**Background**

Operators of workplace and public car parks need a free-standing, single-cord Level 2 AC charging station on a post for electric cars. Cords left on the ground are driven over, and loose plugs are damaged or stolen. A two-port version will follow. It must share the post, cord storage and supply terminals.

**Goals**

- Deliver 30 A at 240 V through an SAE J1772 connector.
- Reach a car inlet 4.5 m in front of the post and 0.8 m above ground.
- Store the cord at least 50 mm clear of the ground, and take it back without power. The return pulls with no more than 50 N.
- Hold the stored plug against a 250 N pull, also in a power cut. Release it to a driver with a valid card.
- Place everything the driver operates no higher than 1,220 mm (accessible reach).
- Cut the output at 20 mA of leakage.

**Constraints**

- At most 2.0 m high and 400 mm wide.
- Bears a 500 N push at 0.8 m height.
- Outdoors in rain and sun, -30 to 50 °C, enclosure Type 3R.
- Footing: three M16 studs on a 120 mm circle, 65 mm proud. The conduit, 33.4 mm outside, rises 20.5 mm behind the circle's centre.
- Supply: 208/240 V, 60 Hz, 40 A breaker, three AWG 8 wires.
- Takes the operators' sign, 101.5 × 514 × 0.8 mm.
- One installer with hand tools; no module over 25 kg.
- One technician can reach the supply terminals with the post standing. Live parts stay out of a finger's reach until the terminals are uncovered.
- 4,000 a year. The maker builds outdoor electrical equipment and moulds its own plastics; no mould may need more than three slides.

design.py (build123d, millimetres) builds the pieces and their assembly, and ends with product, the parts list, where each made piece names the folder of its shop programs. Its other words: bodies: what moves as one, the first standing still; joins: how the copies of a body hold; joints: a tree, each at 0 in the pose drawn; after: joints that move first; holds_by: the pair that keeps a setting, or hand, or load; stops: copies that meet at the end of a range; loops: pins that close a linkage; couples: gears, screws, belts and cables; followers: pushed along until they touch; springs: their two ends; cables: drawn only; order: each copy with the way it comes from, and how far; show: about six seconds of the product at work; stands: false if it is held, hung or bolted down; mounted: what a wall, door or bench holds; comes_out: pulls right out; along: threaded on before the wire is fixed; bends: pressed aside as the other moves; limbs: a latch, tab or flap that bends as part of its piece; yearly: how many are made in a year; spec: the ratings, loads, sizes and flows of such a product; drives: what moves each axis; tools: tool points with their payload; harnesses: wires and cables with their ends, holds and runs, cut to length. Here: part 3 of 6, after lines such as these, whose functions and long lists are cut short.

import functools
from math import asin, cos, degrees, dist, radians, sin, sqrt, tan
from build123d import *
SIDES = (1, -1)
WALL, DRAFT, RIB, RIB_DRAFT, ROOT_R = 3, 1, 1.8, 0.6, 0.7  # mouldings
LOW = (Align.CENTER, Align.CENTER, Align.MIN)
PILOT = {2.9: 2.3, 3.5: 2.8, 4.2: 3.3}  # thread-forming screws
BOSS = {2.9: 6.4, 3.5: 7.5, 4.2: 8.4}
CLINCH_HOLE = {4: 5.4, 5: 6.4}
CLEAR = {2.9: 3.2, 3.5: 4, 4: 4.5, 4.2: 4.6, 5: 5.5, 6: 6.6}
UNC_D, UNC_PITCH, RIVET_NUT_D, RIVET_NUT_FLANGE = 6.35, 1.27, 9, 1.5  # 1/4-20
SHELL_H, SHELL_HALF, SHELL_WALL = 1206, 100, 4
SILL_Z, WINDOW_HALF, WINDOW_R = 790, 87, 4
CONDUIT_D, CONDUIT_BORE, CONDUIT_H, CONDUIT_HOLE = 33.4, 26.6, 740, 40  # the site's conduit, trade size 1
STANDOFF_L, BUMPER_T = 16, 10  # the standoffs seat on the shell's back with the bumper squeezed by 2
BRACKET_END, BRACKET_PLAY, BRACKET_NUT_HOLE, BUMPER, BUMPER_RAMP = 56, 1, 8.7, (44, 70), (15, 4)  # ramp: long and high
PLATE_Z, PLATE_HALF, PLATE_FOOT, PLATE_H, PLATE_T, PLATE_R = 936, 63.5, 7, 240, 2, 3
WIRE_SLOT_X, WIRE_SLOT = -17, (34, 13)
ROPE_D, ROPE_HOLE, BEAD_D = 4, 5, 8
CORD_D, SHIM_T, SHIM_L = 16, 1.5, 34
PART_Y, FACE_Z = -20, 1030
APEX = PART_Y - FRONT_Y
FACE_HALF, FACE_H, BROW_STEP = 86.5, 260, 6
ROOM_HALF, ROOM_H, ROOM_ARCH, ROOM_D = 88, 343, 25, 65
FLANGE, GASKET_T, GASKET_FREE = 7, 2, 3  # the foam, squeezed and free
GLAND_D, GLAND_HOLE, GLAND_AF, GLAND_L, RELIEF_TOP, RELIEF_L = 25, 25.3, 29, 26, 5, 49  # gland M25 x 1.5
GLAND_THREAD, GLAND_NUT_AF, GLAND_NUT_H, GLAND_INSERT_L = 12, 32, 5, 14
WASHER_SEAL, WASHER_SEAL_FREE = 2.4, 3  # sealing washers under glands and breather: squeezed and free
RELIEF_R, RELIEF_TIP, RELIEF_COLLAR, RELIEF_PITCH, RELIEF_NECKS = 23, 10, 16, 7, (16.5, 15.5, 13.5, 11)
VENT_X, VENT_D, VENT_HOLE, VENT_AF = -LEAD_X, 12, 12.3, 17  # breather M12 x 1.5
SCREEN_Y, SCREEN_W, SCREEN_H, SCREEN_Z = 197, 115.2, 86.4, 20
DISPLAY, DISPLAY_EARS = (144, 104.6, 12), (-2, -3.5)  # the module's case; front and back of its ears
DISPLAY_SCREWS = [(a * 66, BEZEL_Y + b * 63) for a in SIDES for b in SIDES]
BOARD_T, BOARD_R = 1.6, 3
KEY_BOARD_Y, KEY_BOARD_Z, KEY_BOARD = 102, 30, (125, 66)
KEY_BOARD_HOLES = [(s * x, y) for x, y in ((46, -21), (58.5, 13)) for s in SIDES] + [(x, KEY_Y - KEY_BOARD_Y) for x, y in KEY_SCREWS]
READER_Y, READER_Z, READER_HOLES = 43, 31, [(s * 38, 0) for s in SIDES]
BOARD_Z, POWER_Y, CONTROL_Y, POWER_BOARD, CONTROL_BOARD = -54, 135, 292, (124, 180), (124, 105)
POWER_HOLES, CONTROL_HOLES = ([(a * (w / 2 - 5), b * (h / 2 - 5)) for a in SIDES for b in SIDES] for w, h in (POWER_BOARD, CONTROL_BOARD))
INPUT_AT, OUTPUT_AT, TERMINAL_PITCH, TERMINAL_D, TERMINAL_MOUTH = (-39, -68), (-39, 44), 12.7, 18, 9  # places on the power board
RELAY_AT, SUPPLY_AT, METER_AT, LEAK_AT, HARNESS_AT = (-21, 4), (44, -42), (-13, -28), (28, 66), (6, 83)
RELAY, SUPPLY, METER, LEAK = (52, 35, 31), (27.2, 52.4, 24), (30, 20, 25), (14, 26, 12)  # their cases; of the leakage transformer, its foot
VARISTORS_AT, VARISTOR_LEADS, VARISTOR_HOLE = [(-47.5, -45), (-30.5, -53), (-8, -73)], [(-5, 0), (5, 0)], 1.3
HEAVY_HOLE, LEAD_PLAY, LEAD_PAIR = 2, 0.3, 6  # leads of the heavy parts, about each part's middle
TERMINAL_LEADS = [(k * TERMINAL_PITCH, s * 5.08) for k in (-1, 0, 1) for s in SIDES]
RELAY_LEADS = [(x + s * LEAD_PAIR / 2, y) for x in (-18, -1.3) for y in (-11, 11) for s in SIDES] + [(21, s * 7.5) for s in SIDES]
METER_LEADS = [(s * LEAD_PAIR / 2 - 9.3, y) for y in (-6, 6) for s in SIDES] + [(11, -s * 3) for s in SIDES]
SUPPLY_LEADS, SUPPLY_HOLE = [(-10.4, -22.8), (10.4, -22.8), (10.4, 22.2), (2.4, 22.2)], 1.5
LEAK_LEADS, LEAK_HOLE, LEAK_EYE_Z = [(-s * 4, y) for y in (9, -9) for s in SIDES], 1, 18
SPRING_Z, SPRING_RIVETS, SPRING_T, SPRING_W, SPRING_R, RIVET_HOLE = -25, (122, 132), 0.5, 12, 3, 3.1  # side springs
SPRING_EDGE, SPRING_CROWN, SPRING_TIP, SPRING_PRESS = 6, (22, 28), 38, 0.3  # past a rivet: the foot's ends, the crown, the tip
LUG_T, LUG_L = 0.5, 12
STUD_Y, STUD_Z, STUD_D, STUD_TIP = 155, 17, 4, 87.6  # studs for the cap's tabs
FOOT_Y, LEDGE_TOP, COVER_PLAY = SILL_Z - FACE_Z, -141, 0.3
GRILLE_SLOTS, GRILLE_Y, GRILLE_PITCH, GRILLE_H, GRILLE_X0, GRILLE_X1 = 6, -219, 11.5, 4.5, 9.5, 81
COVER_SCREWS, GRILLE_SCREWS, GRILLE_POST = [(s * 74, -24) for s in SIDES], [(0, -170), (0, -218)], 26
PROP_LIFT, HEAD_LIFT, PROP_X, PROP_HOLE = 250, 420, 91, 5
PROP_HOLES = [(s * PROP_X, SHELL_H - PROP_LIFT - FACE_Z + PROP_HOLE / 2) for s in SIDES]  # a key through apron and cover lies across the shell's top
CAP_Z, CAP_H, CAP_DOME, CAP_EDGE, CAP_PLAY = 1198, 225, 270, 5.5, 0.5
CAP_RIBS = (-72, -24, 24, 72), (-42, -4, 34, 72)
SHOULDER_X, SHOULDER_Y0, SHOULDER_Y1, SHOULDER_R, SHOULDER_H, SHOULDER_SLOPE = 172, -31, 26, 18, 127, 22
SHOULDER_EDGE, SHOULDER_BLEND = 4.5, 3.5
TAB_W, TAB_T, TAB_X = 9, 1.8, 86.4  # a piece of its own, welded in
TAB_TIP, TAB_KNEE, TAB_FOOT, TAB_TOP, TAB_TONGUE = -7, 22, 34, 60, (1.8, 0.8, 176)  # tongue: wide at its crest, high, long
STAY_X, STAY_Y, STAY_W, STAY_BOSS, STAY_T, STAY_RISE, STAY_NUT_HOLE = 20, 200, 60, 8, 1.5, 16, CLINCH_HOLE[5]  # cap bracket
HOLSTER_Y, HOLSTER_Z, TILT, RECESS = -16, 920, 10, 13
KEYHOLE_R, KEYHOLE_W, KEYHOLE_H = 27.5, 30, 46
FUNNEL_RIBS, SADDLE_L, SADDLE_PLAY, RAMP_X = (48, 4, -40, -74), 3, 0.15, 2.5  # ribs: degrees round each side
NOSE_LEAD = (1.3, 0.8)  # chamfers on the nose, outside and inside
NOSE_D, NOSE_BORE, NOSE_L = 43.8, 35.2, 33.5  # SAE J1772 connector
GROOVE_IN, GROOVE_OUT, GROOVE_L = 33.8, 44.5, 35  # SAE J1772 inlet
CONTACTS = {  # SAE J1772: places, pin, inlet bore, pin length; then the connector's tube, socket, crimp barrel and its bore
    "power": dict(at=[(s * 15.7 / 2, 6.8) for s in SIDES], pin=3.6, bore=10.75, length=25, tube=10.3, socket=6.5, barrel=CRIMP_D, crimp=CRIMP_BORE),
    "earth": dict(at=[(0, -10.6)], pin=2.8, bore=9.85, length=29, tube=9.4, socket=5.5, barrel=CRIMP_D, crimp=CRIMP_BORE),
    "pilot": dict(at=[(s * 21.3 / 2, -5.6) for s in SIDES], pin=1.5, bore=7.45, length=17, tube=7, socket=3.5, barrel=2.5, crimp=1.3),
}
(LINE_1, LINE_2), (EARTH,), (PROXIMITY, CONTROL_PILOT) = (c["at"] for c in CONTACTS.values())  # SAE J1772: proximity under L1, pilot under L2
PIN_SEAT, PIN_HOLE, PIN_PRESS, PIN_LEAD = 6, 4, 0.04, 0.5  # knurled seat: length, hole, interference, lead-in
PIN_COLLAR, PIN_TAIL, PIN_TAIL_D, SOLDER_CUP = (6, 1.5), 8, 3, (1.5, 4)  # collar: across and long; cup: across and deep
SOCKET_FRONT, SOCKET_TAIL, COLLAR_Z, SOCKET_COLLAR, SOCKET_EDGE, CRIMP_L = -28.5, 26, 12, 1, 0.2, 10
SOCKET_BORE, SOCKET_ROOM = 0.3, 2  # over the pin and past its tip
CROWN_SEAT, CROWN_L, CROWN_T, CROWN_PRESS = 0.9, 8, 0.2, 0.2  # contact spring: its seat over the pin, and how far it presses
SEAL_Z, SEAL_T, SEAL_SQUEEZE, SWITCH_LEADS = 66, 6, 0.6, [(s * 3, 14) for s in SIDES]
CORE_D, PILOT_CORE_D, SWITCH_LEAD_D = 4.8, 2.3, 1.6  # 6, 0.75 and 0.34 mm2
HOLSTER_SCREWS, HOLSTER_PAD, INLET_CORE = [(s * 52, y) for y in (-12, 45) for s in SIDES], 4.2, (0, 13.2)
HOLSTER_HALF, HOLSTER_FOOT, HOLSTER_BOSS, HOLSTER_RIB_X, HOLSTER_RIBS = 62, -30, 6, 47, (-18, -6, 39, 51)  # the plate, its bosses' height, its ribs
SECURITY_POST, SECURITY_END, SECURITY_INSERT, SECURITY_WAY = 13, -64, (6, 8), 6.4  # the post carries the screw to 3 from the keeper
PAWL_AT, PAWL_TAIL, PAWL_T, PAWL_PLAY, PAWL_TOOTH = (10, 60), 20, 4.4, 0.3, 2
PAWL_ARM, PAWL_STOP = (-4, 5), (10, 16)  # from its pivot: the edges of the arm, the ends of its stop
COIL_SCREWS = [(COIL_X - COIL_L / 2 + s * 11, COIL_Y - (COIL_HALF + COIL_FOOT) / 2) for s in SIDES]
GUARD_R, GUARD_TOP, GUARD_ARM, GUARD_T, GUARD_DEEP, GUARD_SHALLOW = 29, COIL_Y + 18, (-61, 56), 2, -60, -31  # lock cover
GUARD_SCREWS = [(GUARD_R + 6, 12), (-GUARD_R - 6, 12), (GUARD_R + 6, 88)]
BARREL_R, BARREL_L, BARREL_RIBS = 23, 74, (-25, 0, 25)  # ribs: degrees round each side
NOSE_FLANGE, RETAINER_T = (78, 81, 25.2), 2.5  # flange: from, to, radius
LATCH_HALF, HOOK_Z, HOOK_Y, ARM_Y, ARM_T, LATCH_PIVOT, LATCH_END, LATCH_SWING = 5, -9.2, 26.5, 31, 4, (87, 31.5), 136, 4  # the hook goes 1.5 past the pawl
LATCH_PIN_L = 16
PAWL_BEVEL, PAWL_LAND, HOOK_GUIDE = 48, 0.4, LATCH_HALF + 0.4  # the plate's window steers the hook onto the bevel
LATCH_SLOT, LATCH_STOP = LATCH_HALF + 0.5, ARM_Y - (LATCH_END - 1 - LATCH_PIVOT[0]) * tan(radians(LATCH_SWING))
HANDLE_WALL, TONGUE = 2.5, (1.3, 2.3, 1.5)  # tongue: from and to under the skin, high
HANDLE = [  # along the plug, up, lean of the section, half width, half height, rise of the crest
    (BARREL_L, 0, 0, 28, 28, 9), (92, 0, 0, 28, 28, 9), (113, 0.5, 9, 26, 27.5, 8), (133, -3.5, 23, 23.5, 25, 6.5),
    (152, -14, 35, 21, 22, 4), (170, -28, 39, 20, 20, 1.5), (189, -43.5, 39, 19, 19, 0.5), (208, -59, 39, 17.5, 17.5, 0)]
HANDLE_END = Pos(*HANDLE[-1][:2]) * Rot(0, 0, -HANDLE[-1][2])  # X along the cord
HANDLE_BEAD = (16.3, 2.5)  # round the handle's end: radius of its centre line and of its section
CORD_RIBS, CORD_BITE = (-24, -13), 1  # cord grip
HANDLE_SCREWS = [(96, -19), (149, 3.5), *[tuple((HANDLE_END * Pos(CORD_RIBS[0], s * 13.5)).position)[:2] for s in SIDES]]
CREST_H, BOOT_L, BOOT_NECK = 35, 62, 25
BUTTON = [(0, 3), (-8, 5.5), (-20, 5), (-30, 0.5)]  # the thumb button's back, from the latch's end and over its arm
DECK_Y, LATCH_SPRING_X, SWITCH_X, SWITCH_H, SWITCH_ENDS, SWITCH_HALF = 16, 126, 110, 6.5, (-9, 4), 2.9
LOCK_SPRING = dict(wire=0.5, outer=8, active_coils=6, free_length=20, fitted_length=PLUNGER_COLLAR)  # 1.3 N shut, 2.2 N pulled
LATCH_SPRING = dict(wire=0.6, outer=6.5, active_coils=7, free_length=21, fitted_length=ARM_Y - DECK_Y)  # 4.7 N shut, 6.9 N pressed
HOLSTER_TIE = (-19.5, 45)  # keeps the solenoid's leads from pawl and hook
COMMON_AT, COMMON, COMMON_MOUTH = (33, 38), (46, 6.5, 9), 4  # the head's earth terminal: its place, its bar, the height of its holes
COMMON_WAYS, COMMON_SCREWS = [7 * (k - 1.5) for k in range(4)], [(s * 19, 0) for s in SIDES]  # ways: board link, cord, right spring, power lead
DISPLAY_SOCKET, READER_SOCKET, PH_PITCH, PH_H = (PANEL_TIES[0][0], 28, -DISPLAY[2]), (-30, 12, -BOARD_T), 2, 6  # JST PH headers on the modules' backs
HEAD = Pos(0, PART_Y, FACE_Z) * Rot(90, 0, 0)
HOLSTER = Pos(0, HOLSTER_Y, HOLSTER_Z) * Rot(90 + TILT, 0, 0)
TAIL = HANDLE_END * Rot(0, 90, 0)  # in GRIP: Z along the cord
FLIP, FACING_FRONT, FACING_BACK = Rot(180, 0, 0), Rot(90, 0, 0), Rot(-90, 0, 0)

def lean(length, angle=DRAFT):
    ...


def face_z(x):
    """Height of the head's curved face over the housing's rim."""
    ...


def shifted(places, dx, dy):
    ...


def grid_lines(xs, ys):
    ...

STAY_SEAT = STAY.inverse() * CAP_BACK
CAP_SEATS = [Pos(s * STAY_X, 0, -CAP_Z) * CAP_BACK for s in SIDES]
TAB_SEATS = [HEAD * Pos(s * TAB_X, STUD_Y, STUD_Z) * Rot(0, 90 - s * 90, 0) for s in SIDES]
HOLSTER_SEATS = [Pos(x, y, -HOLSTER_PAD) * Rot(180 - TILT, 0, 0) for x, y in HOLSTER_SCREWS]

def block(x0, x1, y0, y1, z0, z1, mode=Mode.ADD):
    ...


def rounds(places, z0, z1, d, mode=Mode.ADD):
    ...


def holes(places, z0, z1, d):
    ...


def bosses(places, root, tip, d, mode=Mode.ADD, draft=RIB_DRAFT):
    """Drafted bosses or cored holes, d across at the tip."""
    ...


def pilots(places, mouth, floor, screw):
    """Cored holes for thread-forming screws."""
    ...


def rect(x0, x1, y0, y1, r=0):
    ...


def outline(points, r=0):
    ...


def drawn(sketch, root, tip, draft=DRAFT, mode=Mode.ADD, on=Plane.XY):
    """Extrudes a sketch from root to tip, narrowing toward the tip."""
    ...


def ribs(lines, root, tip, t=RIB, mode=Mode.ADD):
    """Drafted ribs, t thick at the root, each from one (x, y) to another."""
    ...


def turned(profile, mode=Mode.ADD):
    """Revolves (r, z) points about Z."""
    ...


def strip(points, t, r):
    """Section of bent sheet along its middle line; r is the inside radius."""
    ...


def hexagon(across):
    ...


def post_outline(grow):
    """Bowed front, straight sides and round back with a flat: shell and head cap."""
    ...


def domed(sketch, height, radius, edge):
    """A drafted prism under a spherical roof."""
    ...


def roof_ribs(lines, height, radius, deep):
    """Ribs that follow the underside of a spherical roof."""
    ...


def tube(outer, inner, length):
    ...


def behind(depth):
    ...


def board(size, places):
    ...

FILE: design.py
def make_power_board():
    with BuildPart() as bare:
        add(board(POWER_BOARD, POWER_HOLES))
        for places, leads, d in (((INPUT_AT, OUTPUT_AT), TERMINAL_LEADS, HEAVY_HOLE), ([RELAY_AT], RELAY_LEADS, HEAVY_HOLE), ([METER_AT], METER_LEADS, HEAVY_HOLE),
                                 ([SUPPLY_AT], SUPPLY_LEADS, SUPPLY_HOLE), ([LEAK_AT], LEAK_LEADS, LEAK_HOLE), (VARISTORS_AT, VARISTOR_LEADS, VARISTOR_HOLE)):
            holes([hole for place in places for hole in shifted(leads, *place)], 0, BOARD_T, d)
    return bare.part


def make_control_board():
    return board(CONTROL_BOARD, CONTROL_HOLES)


def make_key_board():
    return board(KEY_BOARD, KEY_BOARD_HOLES)


def relief_bore():
    """(r, z) from the mouth, which grips the gland's dome nut, to the tip, which grips the cord."""
    nut = GLAND_L - RELIEF_TOP
    return [(13.7, 0), (13.5, nut), (12.5, 29), (CORD_D / 2 + 0.2, 41), (CORD_D / 2, RELIEF_L)]


def make_cord_relief():
    """Ribbed boot over the gland's dome nut; Z runs down the cord."""
    cone = lambda z: RELIEF_R - (RELIEF_R - RELIEF_TIP) * (z - RELIEF_COLLAR) / (RELIEF_L - RELIEF_COLLAR)
    grooves = [(RELIEF_COLLAR + WALL + k * RELIEF_PITCH, neck) for k, neck in enumerate(RELIEF_NECKS)]
    ribs = [p for z, neck in grooves for p in ((cone(z), z), (neck, z + 0.2), (neck, z + 2.3), (cone(z + 2.5), z + 2.5))]
    with BuildPart() as relief:
        with BuildSketch(Plane.XZ) as section:
            add(outline([(RELIEF_R - 2, 0), (RELIEF_R, RELIEF_COLLAR), *ribs, (RELIEF_TIP, RELIEF_L), *relief_bore()[::-1]]))
            fillet([corner for corner in section.vertices() if any(corner.distance_to((*p, 0)) < 0.01 for p in ribs)], 0.5)
        revolve(axis=Axis.Z)
        turned([(16, 0), (19.2, 0), (18.9, RELIEF_COLLAR), (16.3, RELIEF_COLLAR)], Mode.SUBTRACT)  # cores the collar out
    return relief.part


def spring_path():
    t, y = SPRING_T, SPRING_RIVETS[1]
    crown = SHELL_HALF - SHELL_WALL - ROOM_HALF + lean(-SPRING_Z) + SPRING_PRESS - t / 2
    return [(SPRING_RIVETS[0] - SPRING_EDGE, t / 2), (y + SPRING_EDGE, t / 2), *[(y + up, crown) for up in SPRING_CROWN], (y + SPRING_TIP, 3)]


def make_side_spring():
    """Bowed strip that presses on the shell's wall."""
    with BuildPart() as spring:
        drawn(strip(spring_path(), SPRING_T, SPRING_R), -SPRING_W / 2, SPRING_W / 2, 0, on=Plane.YZ)
        holes([(0, y) for y in SPRING_RIVETS], 0, SPRING_T, RIVET_HOLE)
    return spring.part


def cap_body(inset):
    x, rise = SHOULDER_X - inset, SHOULDER_H - inset / cos(radians(SHOULDER_SLOPE))
    with BuildPart() as shoulders:
        drawn(rect(-x, x, SHOULDER_Y0 + inset, SHOULDER_Y1 - inset, SHOULDER_R - inset), 0, CAP_H)
        roof = [(SHOULDER_X + 1, -1), (SHOULDER_X + 1, rise), (0, rise + lean(SHOULDER_X + 1, SHOULDER_SLOPE))]
        drawn(outline(roof + [(-a, b) for a, b in roof[1::-1]]), -50, 50, 0, Mode.INTERSECT, Plane.XZ)
        fillet([e for e in shoulders.edges() if e.bounding_box().min.Z > 100 and e.bounding_box().size.X + abs(e.center().X) > 1], SHOULDER_EDGE - inset)
    with BuildPart() as body:
        add(domed(post_outline(CAP_PLAY + WALL - inset), CAP_H - inset, CAP_DOME - inset, CAP_EDGE - inset))
        add(shoulders.part)
        fillet([e for e in body.edges(Select.NEW) if e.bounding_box().max.Z > 1], SHOULDER_BLEND)
    return body.part


def cap_notch():
    """The opening round the top of the face."""
    top = FACE_Z + FACE_H + 1 - CAP_Z
    return outline([(-WINDOW_HALF - 0.5, -5), (WINDOW_HALF + 0.5, -5), (FACE_HALF, top), (-FACE_HALF, top)], 1)


def cap_moulding():
    with BuildPart() as cap:
        add(cap_body(0))
        add(cap_body(WALL), mode=Mode.SUBTRACT)
        add(roof_ribs(grid_lines(*CAP_RIBS), CAP_H, CAP_DOME, 8))
        add([Pos(0, 0, -CAP_Z) * seat * tab_tongue() for seat in TAB_SEATS])
        drawn(cap_notch(), 45, 70, 0, Mode.SUBTRACT, Plane.XZ)
    return cap.part


def make_head_cap():
    with BuildPart() as cap:
        add(cap_moulding())
        holes(CAP_SEATS, -1, WALL + 1, CLEAR[5])
    return cap.part


def tab_faces():
    """The tab's outer and inner face, from its tip up."""
    up = FACE_Z + STUD_Y - CAP_Z
    wall = lambda y: SHELL_HALF + CAP_PLAY - lean(y + up) - TAB_X
    outer = [(TAB_T, TAB_TIP), (TAB_T, TAB_KNEE), *[(wall(y), y) for y in (TAB_FOOT, TAB_TOP)]]
    inner = [(TAB_T - 1, TAB_TIP), (0, TAB_TIP + 3), (0, TAB_KNEE + 1), *[(wall(y) - TAB_T, y) for y in (TAB_FOOT + 1, TAB_TOP)]]
    return outer, inner


def tab_tongue():
    """Rib up the cap's inner wall, as seen from the tab: it locates the tab's foot, and the weld starts on its flanks."""
    (wide, high, long), foot = TAB_TONGUE, tab_faces()[0][2]
    flank = [(-high, wide / 2), (high, wide / 2 + 2 * high)]
    with BuildPart() as tongue:
        along = Plane(Pos(*foot) * Rot(0, 0, DRAFT) * Pos(0, TAB_W / 2) * FACING_BACK)
        drawn(outline(flank + [(x, -y) for x, y in flank[::-1]]), 0, long, 0, on=along)
    return tongue.part


def make_cap_tab():
    """Pierced tab that reaches down inside the shell. X is outward and Y up, from the stud's axis on the tab's inner face."""
    outer, inner = tab_faces()
    with BuildPart() as tab:
        drawn(outline(outer + inner[::-1]), -TAB_W / 2, TAB_W / 2, 0)
        add(tab_tongue(), mode=Mode.SUBTRACT)
        holes([Rot(0, 90, 0)], -1, 3, STUD_D + 0.2)
    return tab.part


def stay_path():
    back = lambda z: STAY_SEAT.position.Y - STAY_T / 2 - lean(z - 2 * STAY_RISE)
    top = 2 * STAY_RISE + 10
    return [(STAY_T / 2, -8), (STAY_T / 2, STAY_RISE), (back(STAY_RISE), STAY_RISE), (back(top), top)]


def make_cap_bracket():
    """Z-bracket from the housing's back to the cap's; the origin lies between its two foot holes."""
    t = STAY_T
    with BuildPart() as bracket:
        drawn(strip(stay_path(), t, t), -STAY_W / 2, STAY_W / 2, 0, on=Plane.YZ)
        holes([Pos(s * STAY_X, 0) * FACING_BACK for s in SIDES], 0, t, CLEAR[3.5])
        holes([Pos(s * STAY_X, 0) * STAY_SEAT for s in SIDES], 1, -t - 1, STAY_NUT_HOLE)
    return bracket.part


# Holster

def keyhole(grow):
    with BuildSketch() as sketch:
        Circle(KEYHOLE_R + grow)
        add(rect(-KEYHOLE_W / 2 - grow, KEYHOLE_W / 2 + grow, 0, KEYHOLE_H + grow, 9 + grow))
        fillet(sketch.vertices().filter_by_position(Axis.Y, KEYHOLE_R / 2, KEYHOLE_R), 4 - grow)
    return sketch.sketch


def cover_recess(grow):
    """The leaning bay round the holster, with a sill that sheds rain."""
    tilted = Plane(HEAD.inverse() * HOLSTER)
    with BuildPart() as recess:
        drawn(rect(WALL - FACE_HALF - grow + 0.5, FACE_HALF - WALL + grow - 0.5, -200, 30), APEX + 2, -10)
        drawn(rect(-100, 100, -150, 200), RECESS - grow, -60, 0, Mode.SUBTRACT, tilted)
        drawn(outline([(LEDGE_TOP - grow + lean(15, 12), -15), (LEDGE_TOP - grow - lean(50, 12), 50), (-250, 50), (-250, -15)]), -100, 100, 0,
              Mode.SUBTRACT, Plane.YZ)
    return recess.part


def cover_room():
    """The hollow behind the lower front, open at the top."""
    with BuildPart() as room:
        drawn(rect(WALL - FACE_HALF, FACE_HALF - WALL, FOOT_Y + 2.2, 25, 2), 0, APEX)
        add(behind(WALL), mode=Mode.INTERSECT)
        add(cover_recess(WALL), mode=Mode.SUBTRACT)
    return room.part


def cover_rebate():
    """Room for the front panel's flange."""
    with BuildPart() as rebate:
        drawn(rect(-150, 150, -FLANGE - 2 * COVER_PLAY, 50), 0, GASKET_T + WALL + COVER_PLAY, 3)
    return rebate.part


def make_holster_cover():
    """The lower front: holster bay and slotted grille."""
    tilted, top, step = HEAD.inverse() * HOLSTER, -COVER_PLAY, GASKET_T + WALL + COVER_PLAY
    with BuildPart() as posts:
        for seat in HOLSTER_SEATS:
            bosses([tilted * seat], -HOLSTER_PAD - RECESS + 1.2, 0, BOSS[3.5])
        drawn(rect(-100, 100, -100, 100), 0, -20, 0, Mode.SUBTRACT, Plane(tilted))
    with BuildPart() as grid:  # ribs behind the bay lead the plug's pull from the posts to the walls
        across, wall = HOLSTER_SCREWS[0][0], FACE_HALF - WALL + 0.5
        uprights = [((s * across, LEDGE_TOP), (s * across, -FLANGE)) for s in SIDES]
        ribs(uprights + [((s * across, COVER_SCREWS[0][1]), (s * wall, COVER_SCREWS[0][1])) for s in SIDES], 28, -5, 2)
        for post in ((tilted * seat).position for seat in HOLSTER_SEATS[2:]):
            ribs([((post.X, post.Y), (post.X * wall / across, post.Y))], 28, 0, 2)
        drawn(rect(-100, 100, -100, 200), RECESS - WALL / 2, RECESS - WALL - 6, 0, Mode.INTERSECT, Plane(tilted))
    with BuildPart() as cover:
        drawn(rect(-FACE_HALF, FACE_HALF, FOOT_Y - lean(face_z(FACE_HALF) - SHELL_WALL), 20, 4.5), 0, APEX + 1)
        add(behind(0), mode=Mode.INTERSECT)
        add(cover_recess(0), mode=Mode.SUBTRACT)
        for s in SIDES:
            drawn(rect(s * (FACE_HALF - 2), s * (ROOM_HALF + FLANGE), FOOT_Y + 8, -FLANGE - 2, 1), 0, WALL, 0)
        holes(PROP_HOLES, 0, WALL, PROP_HOLE)
        add(cover_room(), mode=Mode.SUBTRACT)
        add(cover_rebate(), mode=Mode.SUBTRACT)
        drawn(outline([(top, step), (top - lean(40), step + 40), (40, step + 40), (40, step)]), -100, 100, 0, Mode.SUBTRACT, Plane.YZ)
        drawn(keyhole(1), RECESS + 0.01, RECESS - WALL - 0.5, TILT + 2, Mode.SUBTRACT, Plane(tilted))
        add([posts.part, grid.part])
        ribs([GRILLE_SCREWS], APEX - WALL / 2, GRILLE_POST + 3)
        pilots([tilted * seat for seat in HOLSTER_SEATS], 1 - HOLSTER_PAD, -HOLSTER_PAD - 10.5, 3.5)
        bay = (tilted * Pos(0, 0, RECESS)).position
        for places, face, tip in ((COVER_SCREWS, bay.Z + lean(COVER_SCREWS[0][1] - bay.Y, TILT), 0), (GRILLE_SCREWS, APEX, GRILLE_POST)):
            bosses(places, face - WALL / 2, tip, BOSS[4.2])
            pilots(places, tip, face - WALL + 0.5, 4.2)
        with BuildSketch(Plane.XY.offset(APEX + 1)):
            with Locations(*[(s * (GRILLE_X0 + GRILLE_X1) / 2, GRILLE_Y + k * GRILLE_PITCH) for k in range(GRILLE_SLOTS) for s in SIDES]):
                SlotOverall(GRILLE_X1 - GRILLE_X0, GRILLE_H)
        extrude(amount=-16, taper=DRAFT, mode=Mode.SUBTRACT)
    return cover.part

def make_holster():
    """SAE J1772 inlet on a plate that carries the lock. Unlike a car's inlet, it has ribs in front that fit the barrel of the station's own plug."""
    floor, rear, rim, roof, saddle = -GROOVE_L, -GROOVE_L - WALL, RECESS - WALL - 0.3, ARM_Y + ARM_T + 0.5, BARREL_R + SADDLE_PLAY
    with BuildPart() as funnel:  # ribs that lead the nose into the groove, and then carry the barrel
        ribs([[(s * r * cos(radians(a)), r * sin(radians(a))) for r in (BARREL_R - 1, KEYHOLE_R + 1)] for a in FUNNEL_RIBS for s in SIDES], 0, rim, 2.2)
        turned([(0, 0), (saddle, 0), (saddle + lean(SADDLE_L), SADDLE_L), (KEYHOLE_R, rim - 0.5), (KEYHOLE_R, rim), (0, rim)], Mode.SUBTRACT)
    with BuildPart() as ramp:  # ribs that lead a raised hook down into the window
        ribs([((s * RAMP_X, roof), (s * RAMP_X, KEYHOLE_H + 1)) for s in SIDES], 0, rim, 2.2)
        drawn(outline([(roof, 0), (KEYHOLE_H - 1, rim), (roof, rim)]), -KEYHOLE_W / 2, KEYHOLE_W / 2, 0, Mode.SUBTRACT, Plane.YZ)
    with BuildPart() as groove:
        turned([(GROOVE_IN / 2, floor), (GROOVE_OUT / 2, floor), (GROOVE_OUT / 2 + lean(GROOVE_L, 0.5), 0), (GROOVE_IN / 2 - lean(GROOVE_L, 0.5), 0)])
    with BuildPart() as pad:  # a seat square to its screw
        bosses([(0, 0)], HOLSTER_PAD - WALL, -2, 8.5)
        drawn(rect(-8, 8, -8, 8), 0, 5, 0, Mode.SUBTRACT, Plane(Rot(180 - TILT, 0, 0)))
    with BuildPart() as holster:
        drawn(rect(-HOLSTER_HALF, HOLSTER_HALF, HOLSTER_FOOT, GUARD_TOP, 6), 0, -WALL, 0)
        drawn(keyhole(2), 0, rim)
        ribs([((-HOLSTER_RIB_X, y), (HOLSTER_RIB_X, y)) for y in HOLSTER_RIBS], 0, rim, 2)  # bear a hand that leans on the plug
        drawn(keyhole(0), rim, 0, mode=Mode.SUBTRACT)
        add([funnel.part, ramp.part])
        bosses([(0, 0)], -WALL, rear, GROOVE_OUT + 5)
        add(groove.part, mode=Mode.SUBTRACT)
        bosses([(0, 0)], rear, SECURITY_END, SECURITY_POST)
        for c in CONTACTS.values():
            bosses(c["at"], 0, floor, c["bore"] - 0.2, Mode.SUBTRACT, 0.5)
            rounds(c["at"], rear, floor - PIN_SEAT, 2 * PIN_HOLE)
            holes(c["at"], floor, floor - PIN_SEAT, PIN_HOLE)
        bosses([(0, 0)], 0, rear + 2, SECURITY_WAY, Mode.SUBTRACT, 0.5)  # way to the security screw
        bosses([(0, 0)], SECURITY_END, rear + 2, CLEAR[5] - 0.1, Mode.SUBTRACT, 0.5)
        holes([(0, 0)], SECURITY_END, SECURITY_END + SECURITY_INSERT[1] + 0.5, SECURITY_INSERT[0])
        for mouth, end in ((rear, (rear - WALL) / 2), (0, (rear + WALL) / 2)):  # cores the block out from both ends
            bosses([INLET_CORE], mouth, end, 3.4, Mode.SUBTRACT, 0.5)
        window = outline([(-LATCH_HALF - 1.5, 0), (LATCH_HALF + 1.5, 0), (HOOK_GUIDE, -WALL), (-HOOK_GUIDE, -WALL)])
        drawn(window, 0.6 - HOOK_Y, -roof, 0, Mode.SUBTRACT, Plane.XZ)  # its roof keeps the hook down
        bosses([PAWL_AT], 0, HOLSTER_BOSS, 8)
        holes([PAWL_AT], -WALL, 3.5, 4)
        drawn(Pos(*PAWL_AT) * rect(PAWL_ARM[1], PAWL_ARM[1] + 2.4, *PAWL_STOP), -WALL, -WALL - PAWL_T, RIB_DRAFT)  # the spring holds the pawl against this
        bosses([*COIL_SCREWS, *GUARD_SCREWS, HOLSTER_TIE], 0, HOLSTER_BOSS, BOSS[2.9])
        pilots([*COIL_SCREWS, *GUARD_SCREWS, HOLSTER_TIE], -WALL, HOLSTER_BOSS, 2.9)
        with Locations(*[(x, y, -HOLSTER_PAD) for x, y in HOLSTER_SCREWS]):
            add(pad.part)
        holes(shifted(HOLSTER_SCREWS, 0, 0.4), 0, -8, 4.6)
    return holster.part


def guard_body(inset):
    r, top, (arm_x, arm_y) = GUARD_R - inset, GUARD_TOP - inset, (v + inset for v in GUARD_ARM)
    deep, shallow = GUARD_DEEP + inset, GUARD_SHALLOW + inset
    knee = GUARD_R + 2 - lean(inset, 22.5)
    with BuildSketch() as plan:
        with BuildLine():
            FilletPolyline((r, 0), (r, top), (arm_x, top), (arm_x, arm_y), (-r, arm_y), (-r, 0), radius=4)
            ThreePointArc((-r, 0), (0, -r), (r, 0))
        make_face()
    with BuildPart() as body:
        drawn(plan.sketch, -WALL, deep)
        drawn(outline([(knee - 1, deep - 1), (knee + shallow - deep, shallow), (top + 1, shallow), (top + 1, deep - 1)]), -80, 80, 0, Mode.SUBTRACT, Plane.YZ)
    return body.part


def guard_drain():
    with BuildPart() as drain:
        drawn(rect(-2.5, 2.5, -GUARD_R - 4, 4 - GUARD_R), -WALL, -WALL - GUARD_T, 5)
    return drain.part


def make_lock_cover():
    """Keeps fingers and drip water from the pins' tails, the solenoid and the pawl."""
    with BuildPart() as cover:
        add(guard_body(0))
        for x, y in GUARD_SCREWS:
            s = 1 if x > 0 else -1
            drawn(rect(x - s * 11, x + s * 5, y - 5, y + 5, 3), -WALL, -WALL - GUARD_T, 0)
        add(guard_body(GUARD_T), mode=Mode.SUBTRACT)
        holes(GUARD_SCREWS, -WALL, -WALL - GUARD_T, CLEAR[2.9])
        holes([(0, 0)], GUARD_DEEP, GUARD_DEEP + GUARD_T, SECURITY_POST + 1)
        add(guard_drain(), mode=Mode.SUBTRACT)
    return cover.part


def pin_profile(kind):
    """(r, z) from the tip to the tail; z = 0 is the floor of its bore."""
    c, (collar, long) = CONTACTS[kind], PIN_COLLAR
    r, seat = c["pin"] / 2, (PIN_HOLE + PIN_PRESS) / 2
    return [(r * 0.4, c["length"]), (r, c["length"] - r), (r, 0), (seat, -PIN_LEAD), (seat, -PIN_SEAT), (collar / 2, -PIN_SEAT),
            (collar / 2, -PIN_SEAT - long), (PIN_TAIL_D / 2, -PIN_SEAT - long), (PIN_TAIL_D / 2, -PIN_SEAT - PIN_TAIL)]


def holster_pin(kind):
    """Pressed in from behind on a knurl, with a solder cup."""
    end, (cup, deep) = -PIN_SEAT - PIN_TAIL, SOLDER_CUP
    with BuildPart() as pin:
        turned([(0, CONTACTS[kind]["length"]), *pin_profile(kind), (0, end)])
        holes([(0, 0)], end, end + deep, cup)
    return pin.part


def make_holster_power_pin():
    return holster_pin("power")


def make_holster_earth_pin():
    return holster_pin("earth")


def make_holster_pilot_pin():
    return holster_pin("pilot")


def make_lock_pawl():
    """Swings sideways in front of the plug's hook; the hook pushes it aside by the bevel. The origin is its pivot."""
    tip, low, high = PAWL_TOOTH - PAWL_AT[0], HOOK_Y - PAWL_AT[1], ARM_Y - 0.4 - PAWL_AT[1]
    with BuildPart() as pawl:
        drawn(rect(*PAWL_ARM, low, PAWL_TAIL + 5.5, 1), 0, PAWL_T, RIB_DRAFT)
        drawn(rect(tip, 0, low, high), 0, PAWL_T, RIB_DRAFT)
        bosses([(0, 0)], 0, PAWL_T, 13)
        drawn(outline([(tip, PAWL_LAND), (tip + lean(PAWL_T - PAWL_LAND, 90 - PAWL_BEVEL), PAWL_T), (tip, PAWL_T)]),
              -high - 0.1, -low + 0.1, 0, Mode.SUBTRACT, Plane.XZ)
        holes([(0, 0)], 0, PAWL_T, 4.2)
        with BuildSketch():
            with Locations((0, PAWL_TAIL + 0.2)):
                SlotOverall(5, 3.2, rotation=90)
        extrude(amount=PAWL_T, mode=Mode.SUBTRACT)
    return pawl.part


def coil_spring(sizes):
    return tube(sizes["outer"], sizes["outer"] - 2 * sizes["wire"], sizes["fitted_length"])


def make_lock_spring():
    return coil_spring(LOCK_SPRING)


# Plug

def barrel_bore(z):
    return BARREL_R - WALL + lean(z - WALL)


def make_plug_nose():
    """SAE J1772 connector shell and the fluted barrel behind it."""
    (z0, z1, flange), (outer, inner) = NOSE_FLANGE, NOSE_LEAD
    taper, swell = lean(NOSE_L, RIB_DRAFT), lean(z0, RIB_DRAFT)
    with BuildPart() as nose:
        turned([(0, 0), (NOSE_BORE / 2 - taper / 2, 0), (NOSE_BORE / 2 + taper / 2, 1.5 * inner - NOSE_L), (NOSE_BORE / 2 + taper / 2 + inner, -NOSE_L),
                (NOSE_D / 2 - taper / 2 - outer, -NOSE_L), (NOSE_D / 2 - taper / 2, 1.5 * outer - NOSE_L),
                (NOSE_D / 2 + taper / 2, 0), (BARREL_R, 0), (BARREL_R + swell, z0), (flange, z0), (flange, z1), (barrel_bore(z1), z1),
                (barrel_bore(WALL), WALL), (0, WALL)])
        for s in SIDES:
            drawn(rect(s * (LATCH_HALF + 0.5), s * (LATCH_HALF + 3.7), 20.5, CREST_H, 0.8), BARREL_L - 0.2, 2, 0.5)  # cheeks that guard the latch
            for a in BARREL_RIBS:
                bosses([(s * (BARREL_R - 0.2) * cos(radians(a)), (BARREL_R - 0.2) * sin(radians(a)))], BARREL_L - 0.2, 6, 3)
        drawn(rect(-LATCH_HALF - 0.3, LATCH_HALF + 0.3, 22, flange + 0.5), z1, BARREL_L + 1, 0.5)  # key against turning
        drawn(rect(-1.2, 1.2, 22, ARM_Y), BARREL_L - 0.2, BARREL_L - 8, 0.5)  # the latch rests here
        for c in CONTACTS.values():
            bosses(c["at"], 0, SOCKET_FRONT - 2.5, c["tube"] - 2 * lean(2.5 - SOCKET_FRONT, 0.5), draft=0.5)
            bosses(c["at"], WALL, SOCKET_FRONT - 0.5, c["socket"] + 0.5, Mode.SUBTRACT, 0.5)
            holes(c["at"], SOCKET_FRONT, -NOSE_L, c["pin"] + 0.5)  # this lip keeps the crown spring in
        bosses([(0, 0)], WALL, COLLAR_Z, BOSS[2.9])
        pilots([(0, 0)], COLLAR_Z, WALL, 2.9)
    return nose.part


def socket_floor(kind):
    return CONTACTS[kind]["length"] - GROOVE_L + SOCKET_ROOM


def plug_socket(kind):
    """Socket with a seat for its crown spring, a collar and a crimp barrel; z = 0 is the connector's mating plane."""
    c, front, edge = CONTACTS[kind], SOCKET_FRONT, SOCKET_EDGE
    r = c["socket"] / 2
    with BuildPart() as socket:
        turned([(0, front), (r - edge, front), (r, front + edge), (r, COLLAR_Z), (0, COLLAR_Z)])
        rounds([(0, 0)], COLLAR_Z, SOCKET_TAIL, c["barrel"])
        rounds([(0, 0)], WALL, COLLAR_Z, c["socket"] + 2 * SOCKET_COLLAR)
        holes([(0, 0)], front, socket_floor(kind), c["pin"] + SOCKET_BORE)
        holes([(0, 0)], front, front + CROWN_L, c["pin"] + CROWN_SEAT)
        holes([(0, 0)], SOCKET_TAIL - CRIMP_L, SOCKET_TAIL, c["crimp"])
    return socket.part


def make_power_socket():
    return plug_socket("power")


def make_earth_socket():
    return plug_socket("earth")


def make_pilot_socket():
    return plug_socket("pilot")


def make_socket_retainer():
    with BuildPart() as retainer:
        Cylinder(BARREL_R - WALL - 0.3, RETAINER_T, align=LOW)
        drawn(rect(-1, 1, 4, 16), RETAINER_T, 16)  # barrier between the two lines
        for c in CONTACTS.values():
            holes(c["at"], 0, RETAINER_T, c["barrel"] + 0.8)  # the sockets float
        holes([(0, 0)], 0, RETAINER_T, CLEAR[2.9])
    return retainer.part


def make_wire_seal():
    """Cup with a flared lip and a sleeve for each core: rain that runs in by the latch stays behind it."""
    lip = barrel_bore(SEAL_Z + SEAL_T) + SEAL_SQUEEZE
    with BuildPart() as seal:
        turned([(0, 0), (lip - SEAL_SQUEEZE - 0.3, 0), (lip, SEAL_T), (lip - 1.8, SEAL_T), (lip - 3.2, 2.5), (0, 2.5)])
        for places, d in ((CONTACTS["power"]["at"] + CONTACTS["earth"]["at"], CORE_D), ([CONTROL_PILOT], PILOT_CORE_D), (SWITCH_LEADS, SWITCH_LEAD_D)):
            bosses(places, 2.5, SEAL_T, d + 2, draft=3)
            holes(places, 0, SEAL_T, round(0.85 * d, 1))
    return seal.part


@functools.cache
def handle_body(inset):
    """Half the handle, from a little under the parting at Z = 0."""
    past, sections = 0.5, []
    for x, y, angle, wide, high, crest in HANDLE:
        up, top, side = high - inset, high + crest - inset, wide - inset + past
        with BuildSketch(Plane((x, y, -past), x_dir=(sin(radians(angle)), cos(radians(angle)), 0),
                               z_dir=(cos(radians(angle)), -sin(radians(angle)), 0))) as section:
            with BuildLine():
                Bezier((top, 0), (top - 0.3, 0.6 * side - crest / 3), (0.55 * up, 1.3 * side), (-0.55 * up, 1.3 * side), (0.3 - up, 0.6 * side), (-up, 0))
                Line((-up, 0), (top, 0))
            make_face()
        sections.append(section.sketch)
    with BuildPart() as body:
        loft(sections)
    return body.part


def handle_drain(grow):
    return HANDLE_END * rect(CORD_RIBS[0] - 10 - grow, CORD_RIBS[0] - 6 + grow, -90, -12)


def handle_plan(inset):
    return (handle_body(inset) & rect(0, 300, -150, 150)).face()


def handle_seam(outer, inner, grow):
    """Band along the shells' rims, between two depths under the skin."""
    with BuildSketch() as band:
        add(handle_plan(outer))
        for clear in (handle_plan(inner), rect(0, NOSE_FLANGE[1] + 5 - grow, -50, 50), rect(0, LATCH_END + 20 - grow, 0, 50),
                      HANDLE_END * rect(grow - 5, 10, -30, 30), handle_drain(1.5 - grow)):
            add(clear, mode=Mode.SUBTRACT)
    return band.sketch


def handle_bosses(d):
    with BuildPart() as posts:
        bosses(HANDLE_SCREWS, 30, 0, d)
        add(handle_body(TONGUE[0]), mode=Mode.INTERSECT)
    return posts.part


def handle_openings():
    """Mouths for nose and boot, the latch's slot, stepped over the switch's cradle and the button's stop, and the drain."""
    cradle, far = DECK_Y + SWITCH_H + 1.5, 80
    steps = [(0, DECK_Y + 3), (SWITCH_X - 12, cradle), (SWITCH_X - 7.5, DECK_Y + 3), (SWITCH_X + 2.5, cradle), (SWITCH_X + 7, DECK_Y + 1),
             (LATCH_END - 9, LATCH_STOP), (LATCH_END + 1, far)]
    with BuildPart() as openings:
        rounds([Rot(0, 90, 0)], 0, NOSE_FLANGE[0], 2 * BARREL_R + 1.8)
        rounds([TAIL], -5, far, BOOT_NECK)
        drawn(outline([p for k, (x, y) in enumerate(steps) for p in ((x, steps[k - 1][1]), (x, y))]), -1, LATCH_SLOT)
        drawn(handle_drain(0), -1, 1, 3)
    return openings.part


@functools.cache
def handle_half():
    """What both shells share: wall, crest with the latch's slot, seats of nose and boot, deck with the switch's cradle, and cord grip."""
    (z0, z1), (near, far), play = NOSE_FLANGE[:2], [SWITCH_X + x for x in SWITCH_ENDS], 0.05
    with BuildPart() as room:
        add(handle_body(HANDLE_WALL))
        for rib in (rect(BARREL_L - 5, z0 - play, -40, 40), rect(z1 + play, z1 + 3.3, -40, 40),  # hold the nose's flange
                    rect(near - 4, LATCH_END + 25, DECK_Y - 2.4, DECK_Y + lean(30, 0.5)),  # deck
                    HANDLE_END * rect(-3, 5, -30, 30),  # holds the boot
                    *[rect(x, x + 3.5, DECK_Y - 1, 40) for x in (near - 2.5, far - 1)],  # hold the switch
                    rect(LATCH_END - 6, LATCH_END + 10, LATCH_STOP - 2.4, 40),  # stops the button
                    *[HANDLE_END * rect(x - 1.3, x + 1.3, -30, 30) for x in CORD_RIBS]):
            drawn(rib, 30, -1, 0.5, Mode.SUBTRACT)
        bosses([LATCH_PIVOT], 30, -1, 7, Mode.SUBTRACT)
    with BuildPart() as half:
        add(handle_body(0))
        with Locations(TAIL * Pos(0, 0, -HANDLE_BEAD[1])):
            Torus(*HANDLE_BEAD)
        split(bisect_by=Plane.XY)
        add(room.part, mode=Mode.SUBTRACT)
        for end in (rect(BARREL_L - 5, BARREL_L + 0.5, -40, 40), HANDLE_END * rect(-0.4, 5, -30, 30)):
            drawn(end, 30, -1, RIB_DRAFT, Mode.SUBTRACT)
        add(handle_openings(), mode=Mode.SUBTRACT)
        holes([Rot(0, 90, 0)], z0, z1 + 4, 2 * BARREL_R - 2)
        block(near - play, far + play, DECK_Y - play, DECK_Y + SWITCH_H + play, 0, SWITCH_HALF + play, Mode.SUBTRACT)  # the switch's cradle
        block(near - 4, near + 1, DECK_Y + 1.5, DECK_Y + 4.5, 0, 2, Mode.SUBTRACT)  # way for its leads
        holes([LATCH_PIVOT], 0, LATCH_PIN_L / 2 + 0.2, 3.1)
        holes([TAIL], CORD_RIBS[0] - 2, CORD_RIBS[1] + 2, CORD_D - CORD_BITE)
    return half.part


def make_left_handle_shell():
    outer, inner, high = TONGUE
    with BuildPart() as cores:  # the pilot holes run on to the wall
        bosses(HANDLE_SCREWS, 0, 20, PILOT[2.9] - 2 * lean(20, RIB_DRAFT))
        add(handle_body(HANDLE_WALL), mode=Mode.INTERSECT)
    with BuildPart() as shell:
        add(handle_half())
        add(handle_bosses(BOSS[2.9]))
        drawn(handle_seam(outer, inner, 0), 0, -high, 0)
        add(cores.part, mode=Mode.SUBTRACT)
    return shell.part


def make_right_handle_shell():
    outer, inner, high = TONGUE
    with BuildPart() as shell:
        add(handle_half())
        add(handle_bosses(8.8))
        drawn(handle_seam(outer - 0.15, inner + 0.5, 0.3), 0, high + 0.2, 0, Mode.SUBTRACT)
        bosses(HANDLE_SCREWS, WALL, 0, CLEAR[2.9], Mode.SUBTRACT, DRAFT)
        bosses(HANDLE_SCREWS, 30, WALL, 5.8, Mode.SUBTRACT)
        mirror(about=Plane.XY, mode=Mode.REPLACE)
    return shell.part


def make_plug_latch():
    """Rocker with the hook in front and the thumb button behind; a finger under it works the proximity switch."""
    (px, py), top, finger = LATCH_PIVOT, ARM_Y + ARM_T, DECK_Y + SWITCH_H + 2.5
    hook = [(HOOK_Z - 7, top), (HOOK_Z - 9, ARM_Y), (HOOK_Z - 4, HOOK_Y), (HOOK_Z, HOOK_Y), (HOOK_Z, ARM_Y)]
    hub = [(px - 12, ARM_Y), (px - 3, py - 3.5), (px + 3, py - 3.5), (px + 10, ARM_Y)]
    feeler = [(SWITCH_X - 2, ARM_Y), (SWITCH_X - 1.5, finger), (SWITCH_X + 1.5, finger), (SWITCH_X + 2, ARM_Y)]
    back = [*shifted(BUTTON, LATCH_END, top), (px - 5, top + 0.5), (px - 12, top)]
    with BuildSketch() as side:
        add(outline([*hook, *hub, *feeler, (LATCH_END, ARM_Y), *back]))
        for corners, r in ((back[1:], 15), ([*hub, back[0]], 3), ([*hook, *feeler, (LATCH_END, ARM_Y)], 0.6)):
            fillet([side.vertices().sort_by_distance(corner)[0] for corner in corners], r)
    hollow = [(LATCH_END - 29, ARM_Y + 2), (LATCH_END - 3, ARM_Y + 2), (LATCH_END - 3, top + 1.5), (LATCH_END - 8, top + 3), (LATCH_END - 20, top + 2.5),
              (LATCH_END - 29, ARM_Y + 3)]
    with BuildPart() as latch:
        for s in SIDES:
            drawn(side.sketch, 0, s * LATCH_HALF, RIB_DRAFT)
            drawn(outline(hollow), s * LATCH_HALF, s * 1.5, mode=Mode.SUBTRACT)  # button, hook and hub are cored out from both sides
            bosses([(HOOK_Z - 3.8, ARM_Y)], s * LATCH_HALF, s * 1.5, 2.6, Mode.SUBTRACT, DRAFT)
            bosses([(px + k * 5.5, py + 0.3) for k in SIDES], s * LATCH_HALF, s * 1.5, 2, Mode.SUBTRACT, DRAFT)
        holes([LATCH_PIVOT], -LATCH_HALF, LATCH_HALF, 3.2)
        rounds([Pos(LATCH_SPRING_X, ARM_Y) * FACING_FRONT], -1, 4, 4)  # spring peg
    return latch.part


def make_latch_spring():
    return coil_spring(LATCH_SPRING)


def boot_bore():
    """(r, z) from the mouth to the tip, which grips the cord."""
    return [(10.8, -6), (10.6, 8), (8.6, 30), (CORD_D / 2, BOOT_L)]


def make_plug_boot():
    neck = BOOT_NECK / 2
    with BuildPart() as boot:
        turned([(neck + 1.8, -6), (neck + 1.8, -3), (neck, -3), (neck, 0), (15, 0), (14.5, 6), (12, 24), (10.5, 42), (9.5, BOOT_L), *boot_bore()[::-1]])
    return boot.part


# Bought parts

def screw(d, length, head, high, point=False):
    tip = [(0, -length), (0.1 * d, -length), (d / 2, 0.8 * d - length)] if point else [(0, -length), (0.4 * d, -length), (d / 2, 0.1 * d - length)]
    with BuildPart() as piece:
        turned([*tip, (d / 2, 0), (head / 2, 0), (head / 2, 0.4 * high), (0.42 * head, 0.75 * high), (0.28 * head, high), (0, high)])
        drawn(hexagon(0.6 * d), high, 0.35 * high, 0, Mode.SUBTRACT)
    return piece.part


def tapping(d, length):
    return screw(d, length, 1.9 * d, 0.83 * d, True)


def shoulder_screw(shoulder):
    with BuildPart() as piece:
        turned([(0, -4), (1.5, -4), (1.5, 0), (2, 0), (2, shoulder), (3.5, shoulder), (3.5, shoulder + 2.5), (0, shoulder + 2.5)])
        drawn(hexagon(2), shoulder + 2.5, shoulder + 0.7, 0, Mode.SUBTRACT)
    return piece.part


def dowel(d, z0, z1):
    with BuildPart() as piece:
        rounds([(0, 0)], z0, z1, d)
        chamfer(piece.edges().filter_by(GeomType.CIRCLE), min(d / 10, 0.6))
    return piece.part


def set_screw(d, length):
    with BuildPart() as piece:
        add(dowel(d, -length, 0))
        drawn(hexagon(d / 2), 0, -3, 0, Mode.SUBTRACT)
    return piece.part


def nut(d, across, high):
    with BuildPart() as piece:
        drawn(hexagon(across), 0, high, 0)
        holes([(0, 0)], 0, high, d)
    return piece.part


def ring(profile):
    with BuildPart() as piece:
        turned(profile)
    return piece.part


def clinch_nut(d, body, high):
    shank = CLINCH_HOLE[d]
    return ring([(d / 2, -0.9), (shank / 2, -0.9), (shank / 2, 0), (body / 2, 0), (body / 2, high), (d / 2, high)])


def make_bracket_standoff():
    return ring([(3, -1), (5.5, -1), (5.5, 0), (BRACKET_NUT_HOLE / 2, 0), (BRACKET_NUT_HOLE / 2, STANDOFF_L), (3, STANDOFF_L)])


def insert(d, length):
    return ring([(d / 2, 0), (d / 2, -length), (d / 2 + 0.5, -length), (d / 2 + 0.5, 0)])


def make_rivet_nut():
    return ring([(UNC_D / 2, -12), (RIVET_NUT_D / 2, -12), (RIVET_NUT_D / 2, 0), (6.5, 0), (6.5, RIVET_NUT_FLANGE), (UNC_D / 2, RIVET_NUT_FLANGE)])


def o_ring(bore, cord):
    with BuildPart() as piece:
        Torus((bore + cord) / 2, cord / 2)
    return piece.part


def sealing_washer(bore, across):
    """At its free thickness, about the middle of the gap that it fills."""
    low, high = (WASHER_SEAL - WASHER_SEAL_FREE) / 2, (WASHER_SEAL + WASHER_SEAL_FREE) / 2
    return ring([(bore / 2, low), (across / 2, low), (across / 2, high), (bore / 2, high)])


def make_rope_bead():
    with BuildPart() as bead:
        Sphere(BEAD_D / 2)
    return bead.part


def make_gland():
    with BuildPart() as gland:
        turned([(CORD_D / 2, -GLAND_THREAD), (GLAND_D / 2, -GLAND_THREAD), (GLAND_D / 2, 0), (14, 0), (14, GLAND_L - 3), (12, GLAND_L), (CORD_D / 2, GLAND_L)])
        drawn(hexagon(GLAND_AF), 0, RELIEF_TOP, 0)
        holes([(0, 0)], -GLAND_THREAD, GLAND_L, CORD_D)
    return gland.part


def make_conduit_bushing():
    """Socket with a rounded throat; z = 0 is the conduit's end."""
    with BuildPart() as bushing:
        turned([(CONDUIT_BORE / 2, 0), (CONDUIT_D / 2 + 0.05, 0), (CONDUIT_D / 2 + 0.05, -18), (20, -18), (20, 6), (CONDUIT_BORE / 2, 6)])
        fillet(bushing.edges().group_by(Axis.Z)[-1], 3)
    return bushing.part


def make_wire_grommet():
    length, width = WIRE_SLOT
    with BuildPart() as grommet:
        for grow, z0, z1, mode in ((4, -1.5, 0, Mode.ADD), (0, 0, PLATE_T, Mode.ADD), (4, PLATE_T, PLATE_T + 1.5, Mode.ADD),
                                   (-4, -1.5, PLATE_T + 1.5, Mode.SUBTRACT)):
            with BuildSketch(Plane.XY.offset(z0)):
                SlotOverall(length + grow, width + grow)
            extrude(amount=z1 - z0, mode=mode)
    return grommet.part


def make_earth_lug():
    with BuildPart() as lug:
        rounds([(0, 0)], 0, LUG_T, 7)
        block(-1.5, 1.5, 0, 7, 0, LUG_T)
        rounds([Pos(0, 0, 2) * FACING_BACK], 6, LUG_L, 3.8)
        holes([Pos(0, 0, 2) * FACING_BACK], 7, LUG_L, 2.5)
        holes([(0, 0)], 0, LUG_T, 3.2)
    return lug.part


def make_breather():
    """Screw-in vent; its membrane lies under the cap."""
    with BuildPart() as vent:
        rounds([(0, 0)], -GLAND_THREAD, 0, VENT_D)
        drawn(hexagon(VENT_AF), 0, 3, 0)
        rounds([(0, 0)], 3, 7, VENT_AF - 1)
        holes([(0, 0)], -GLAND_THREAD, 5.5, 7)
        holes([Pos(0, 0, 4.5) * Rot(90, a, 0) for a in (0, 90)], -VENT_AF, VENT_AF, 1.6)
    return vent.part


def crown_spring(kind):
    """Slotted, waisted sleeve: its ends spring out against the socket, and its six leaves press on the pin."""
    pin, t, long = CONTACTS[kind]["pin"], CROWN_T, CROWN_L
    end, waist = (pin + CROWN_SEAT + CROWN_PRESS) / 2, (pin - CROWN_PRESS) / 2 + t
    outer = [(end, 0), (end, 1), (waist, long / 2), (end, long - 1), (end, long)]
    with BuildPart() as crown:
        turned(outer + [(r - t, z) for r, z in outer[::-1]])
        with Locations(*[Pos(0, 0, long / 2) * Rot(0, 0, a) for a in (30, 90, 150)]):
            Box(3 * end, t, long - 3, mode=Mode.SUBTRACT)
    return crown.part


def tie_mount(long, wide, high, foot, hole):
    """Saddle on one screw. The bundle lies along Y; its tie runs through the slot, over the screw's head."""
    with BuildPart() as mount:
        drawn(rect(-long / 2, long / 2, -wide / 2, wide / 2, 1.5), 0, high, 0)
        block(-long / 2, long / 2, -wide / 5, wide / 5, high - 2.8, high - 1.3, Mode.SUBTRACT)
        holes([(0, 0)], foot, high, 2 * hole - 0.4)
        holes([(0, 0)], 0, foot, hole)
    return mount.part


def make_earth_terminal():
    """Brass bar with a clamp screw over each way."""
    long, wide, high = COMMON
    with BuildPart() as terminal:
        Box(long, wide, high, align=LOW)
        holes([Pos(x, 0, COMMON_MOUTH) * FACING_FRONT for x in COMMON_WAYS], -wide / 2, wide / 2, 5.2)
        holes(COMMON_SCREWS, 0, high, CLEAR[2.9])
        with Locations(*[(x, 0, high + 2) for x in COMMON_WAYS]):
            add(screw(4, 3, 6, 2.5))
    return terminal.part


def ph_socket(x, y, z, poles):
    """JST PH header that opens toward -Z."""
    half = PH_PITCH * (poles + 1) / 2
    block(x - half - 0.5, x + half + 0.5, y - 2.9, y + 2.9, z, z - PH_H)
    block(x - half, x + half, y - 2.4, y + 2.4, z - 1.4, z - PH_H, Mode.SUBTRACT)


def make_display():
    with BuildPart() as display:
        Box(*DISPLAY, align=(Align.CENTER, Align.CENTER, Align.MAX))
        ears = shifted(DISPLAY_SCREWS, 0, -SCREEN_Y)
        for x, y in ears:
            block(x - 4, x + 4, 0, y + (4 if y > 0 else -4), *DISPLAY_EARS)
        holes(ears, *DISPLAY_EARS, CLEAR[2.9])
        ph_socket(*DISPLAY_SOCKET, 10)
    return display.part


def make_card_reader():
    with BuildPart() as reader:
        drawn(rect(-43, 43, -22, 22, 3), 0, -BOARD_T, 0)
        block(-22, 22, -14, 14, -BOARD_T, -6)
        holes(READER_HOLES, 0, -BOARD_T, CLEAR[2.9])
        ph_socket(*READER_SOCKET, 4)
    return reader.part


def solder_leads(places, hole, top=0):
    rounds(places, -BOARD_T - 1, top, hole - LEAD_PLAY)


def case(length, width, high, leads=(), hole=HEAVY_HOLE):
    """A part that is soldered onto a board."""
    with BuildPart() as piece:
        drawn(rect(-length / 2, length / 2, -width / 2, width / 2, 1), 0, high, 0)
        if leads:
            solder_leads(leads, hole)
    return piece.part


def make_board_terminal():
    poles, half = [k * TERMINAL_PITCH for k in (-1, 0, 1)], TERMINAL_D / 2
    with BuildPart() as terminal:
        drawn(outline([(-half, 0), (half, 0), (half, 18), (5, 26), (-5, 26), (-half, 18)]), -1.5 * TERMINAL_PITCH, 1.5 * TERMINAL_PITCH, 0, on=Plane.YZ)
        holes([(x, 0) for x in poles], 20, 26, 6)
        holes([Pos(x, 0, TERMINAL_MOUTH) * FACING_FRONT for x in poles], 0, half, 5.5)
        solder_leads(TERMINAL_LEADS, HEAVY_HOLE)
    return terminal.part


def make_leakage_transformer():
    with BuildPart() as coil:
        Box(*LEAK, align=LOW)
        rounds([Pos(0, 0, LEAK_EYE_Z) * Rot(0, 90, 0)], -7, 7, 34)
        holes([Pos(0, 0, LEAK_EYE_Z) * Rot(0, 90, 0)], -7, 7, 14)
        solder_leads(LEAK_LEADS, LEAK_HOLE)
    return coil.part


def make_varistor():
    with BuildPart() as varistor:
        rounds([Pos(0, 0, 14) * FACING_FRONT], -3.5, 3.5, 22)
        fillet(varistor.edges().filter_by(GeomType.CIRCLE), 2)
        solder_leads(VARISTOR_LEADS, VARISTOR_HOLE, 8)
    return varistor.part


def make_antenna():
    """Foil antenna, stuck inside the brow."""
    with BuildPart() as antenna:
        block(-48, 48, -10, 10, 0, APEX)
        add(behind(WALL + BROW_STEP), mode=Mode.INTERSECT)
        add(behind(WALL + BROW_STEP + 0.5), mode=Mode.SUBTRACT)
    return antenna.part
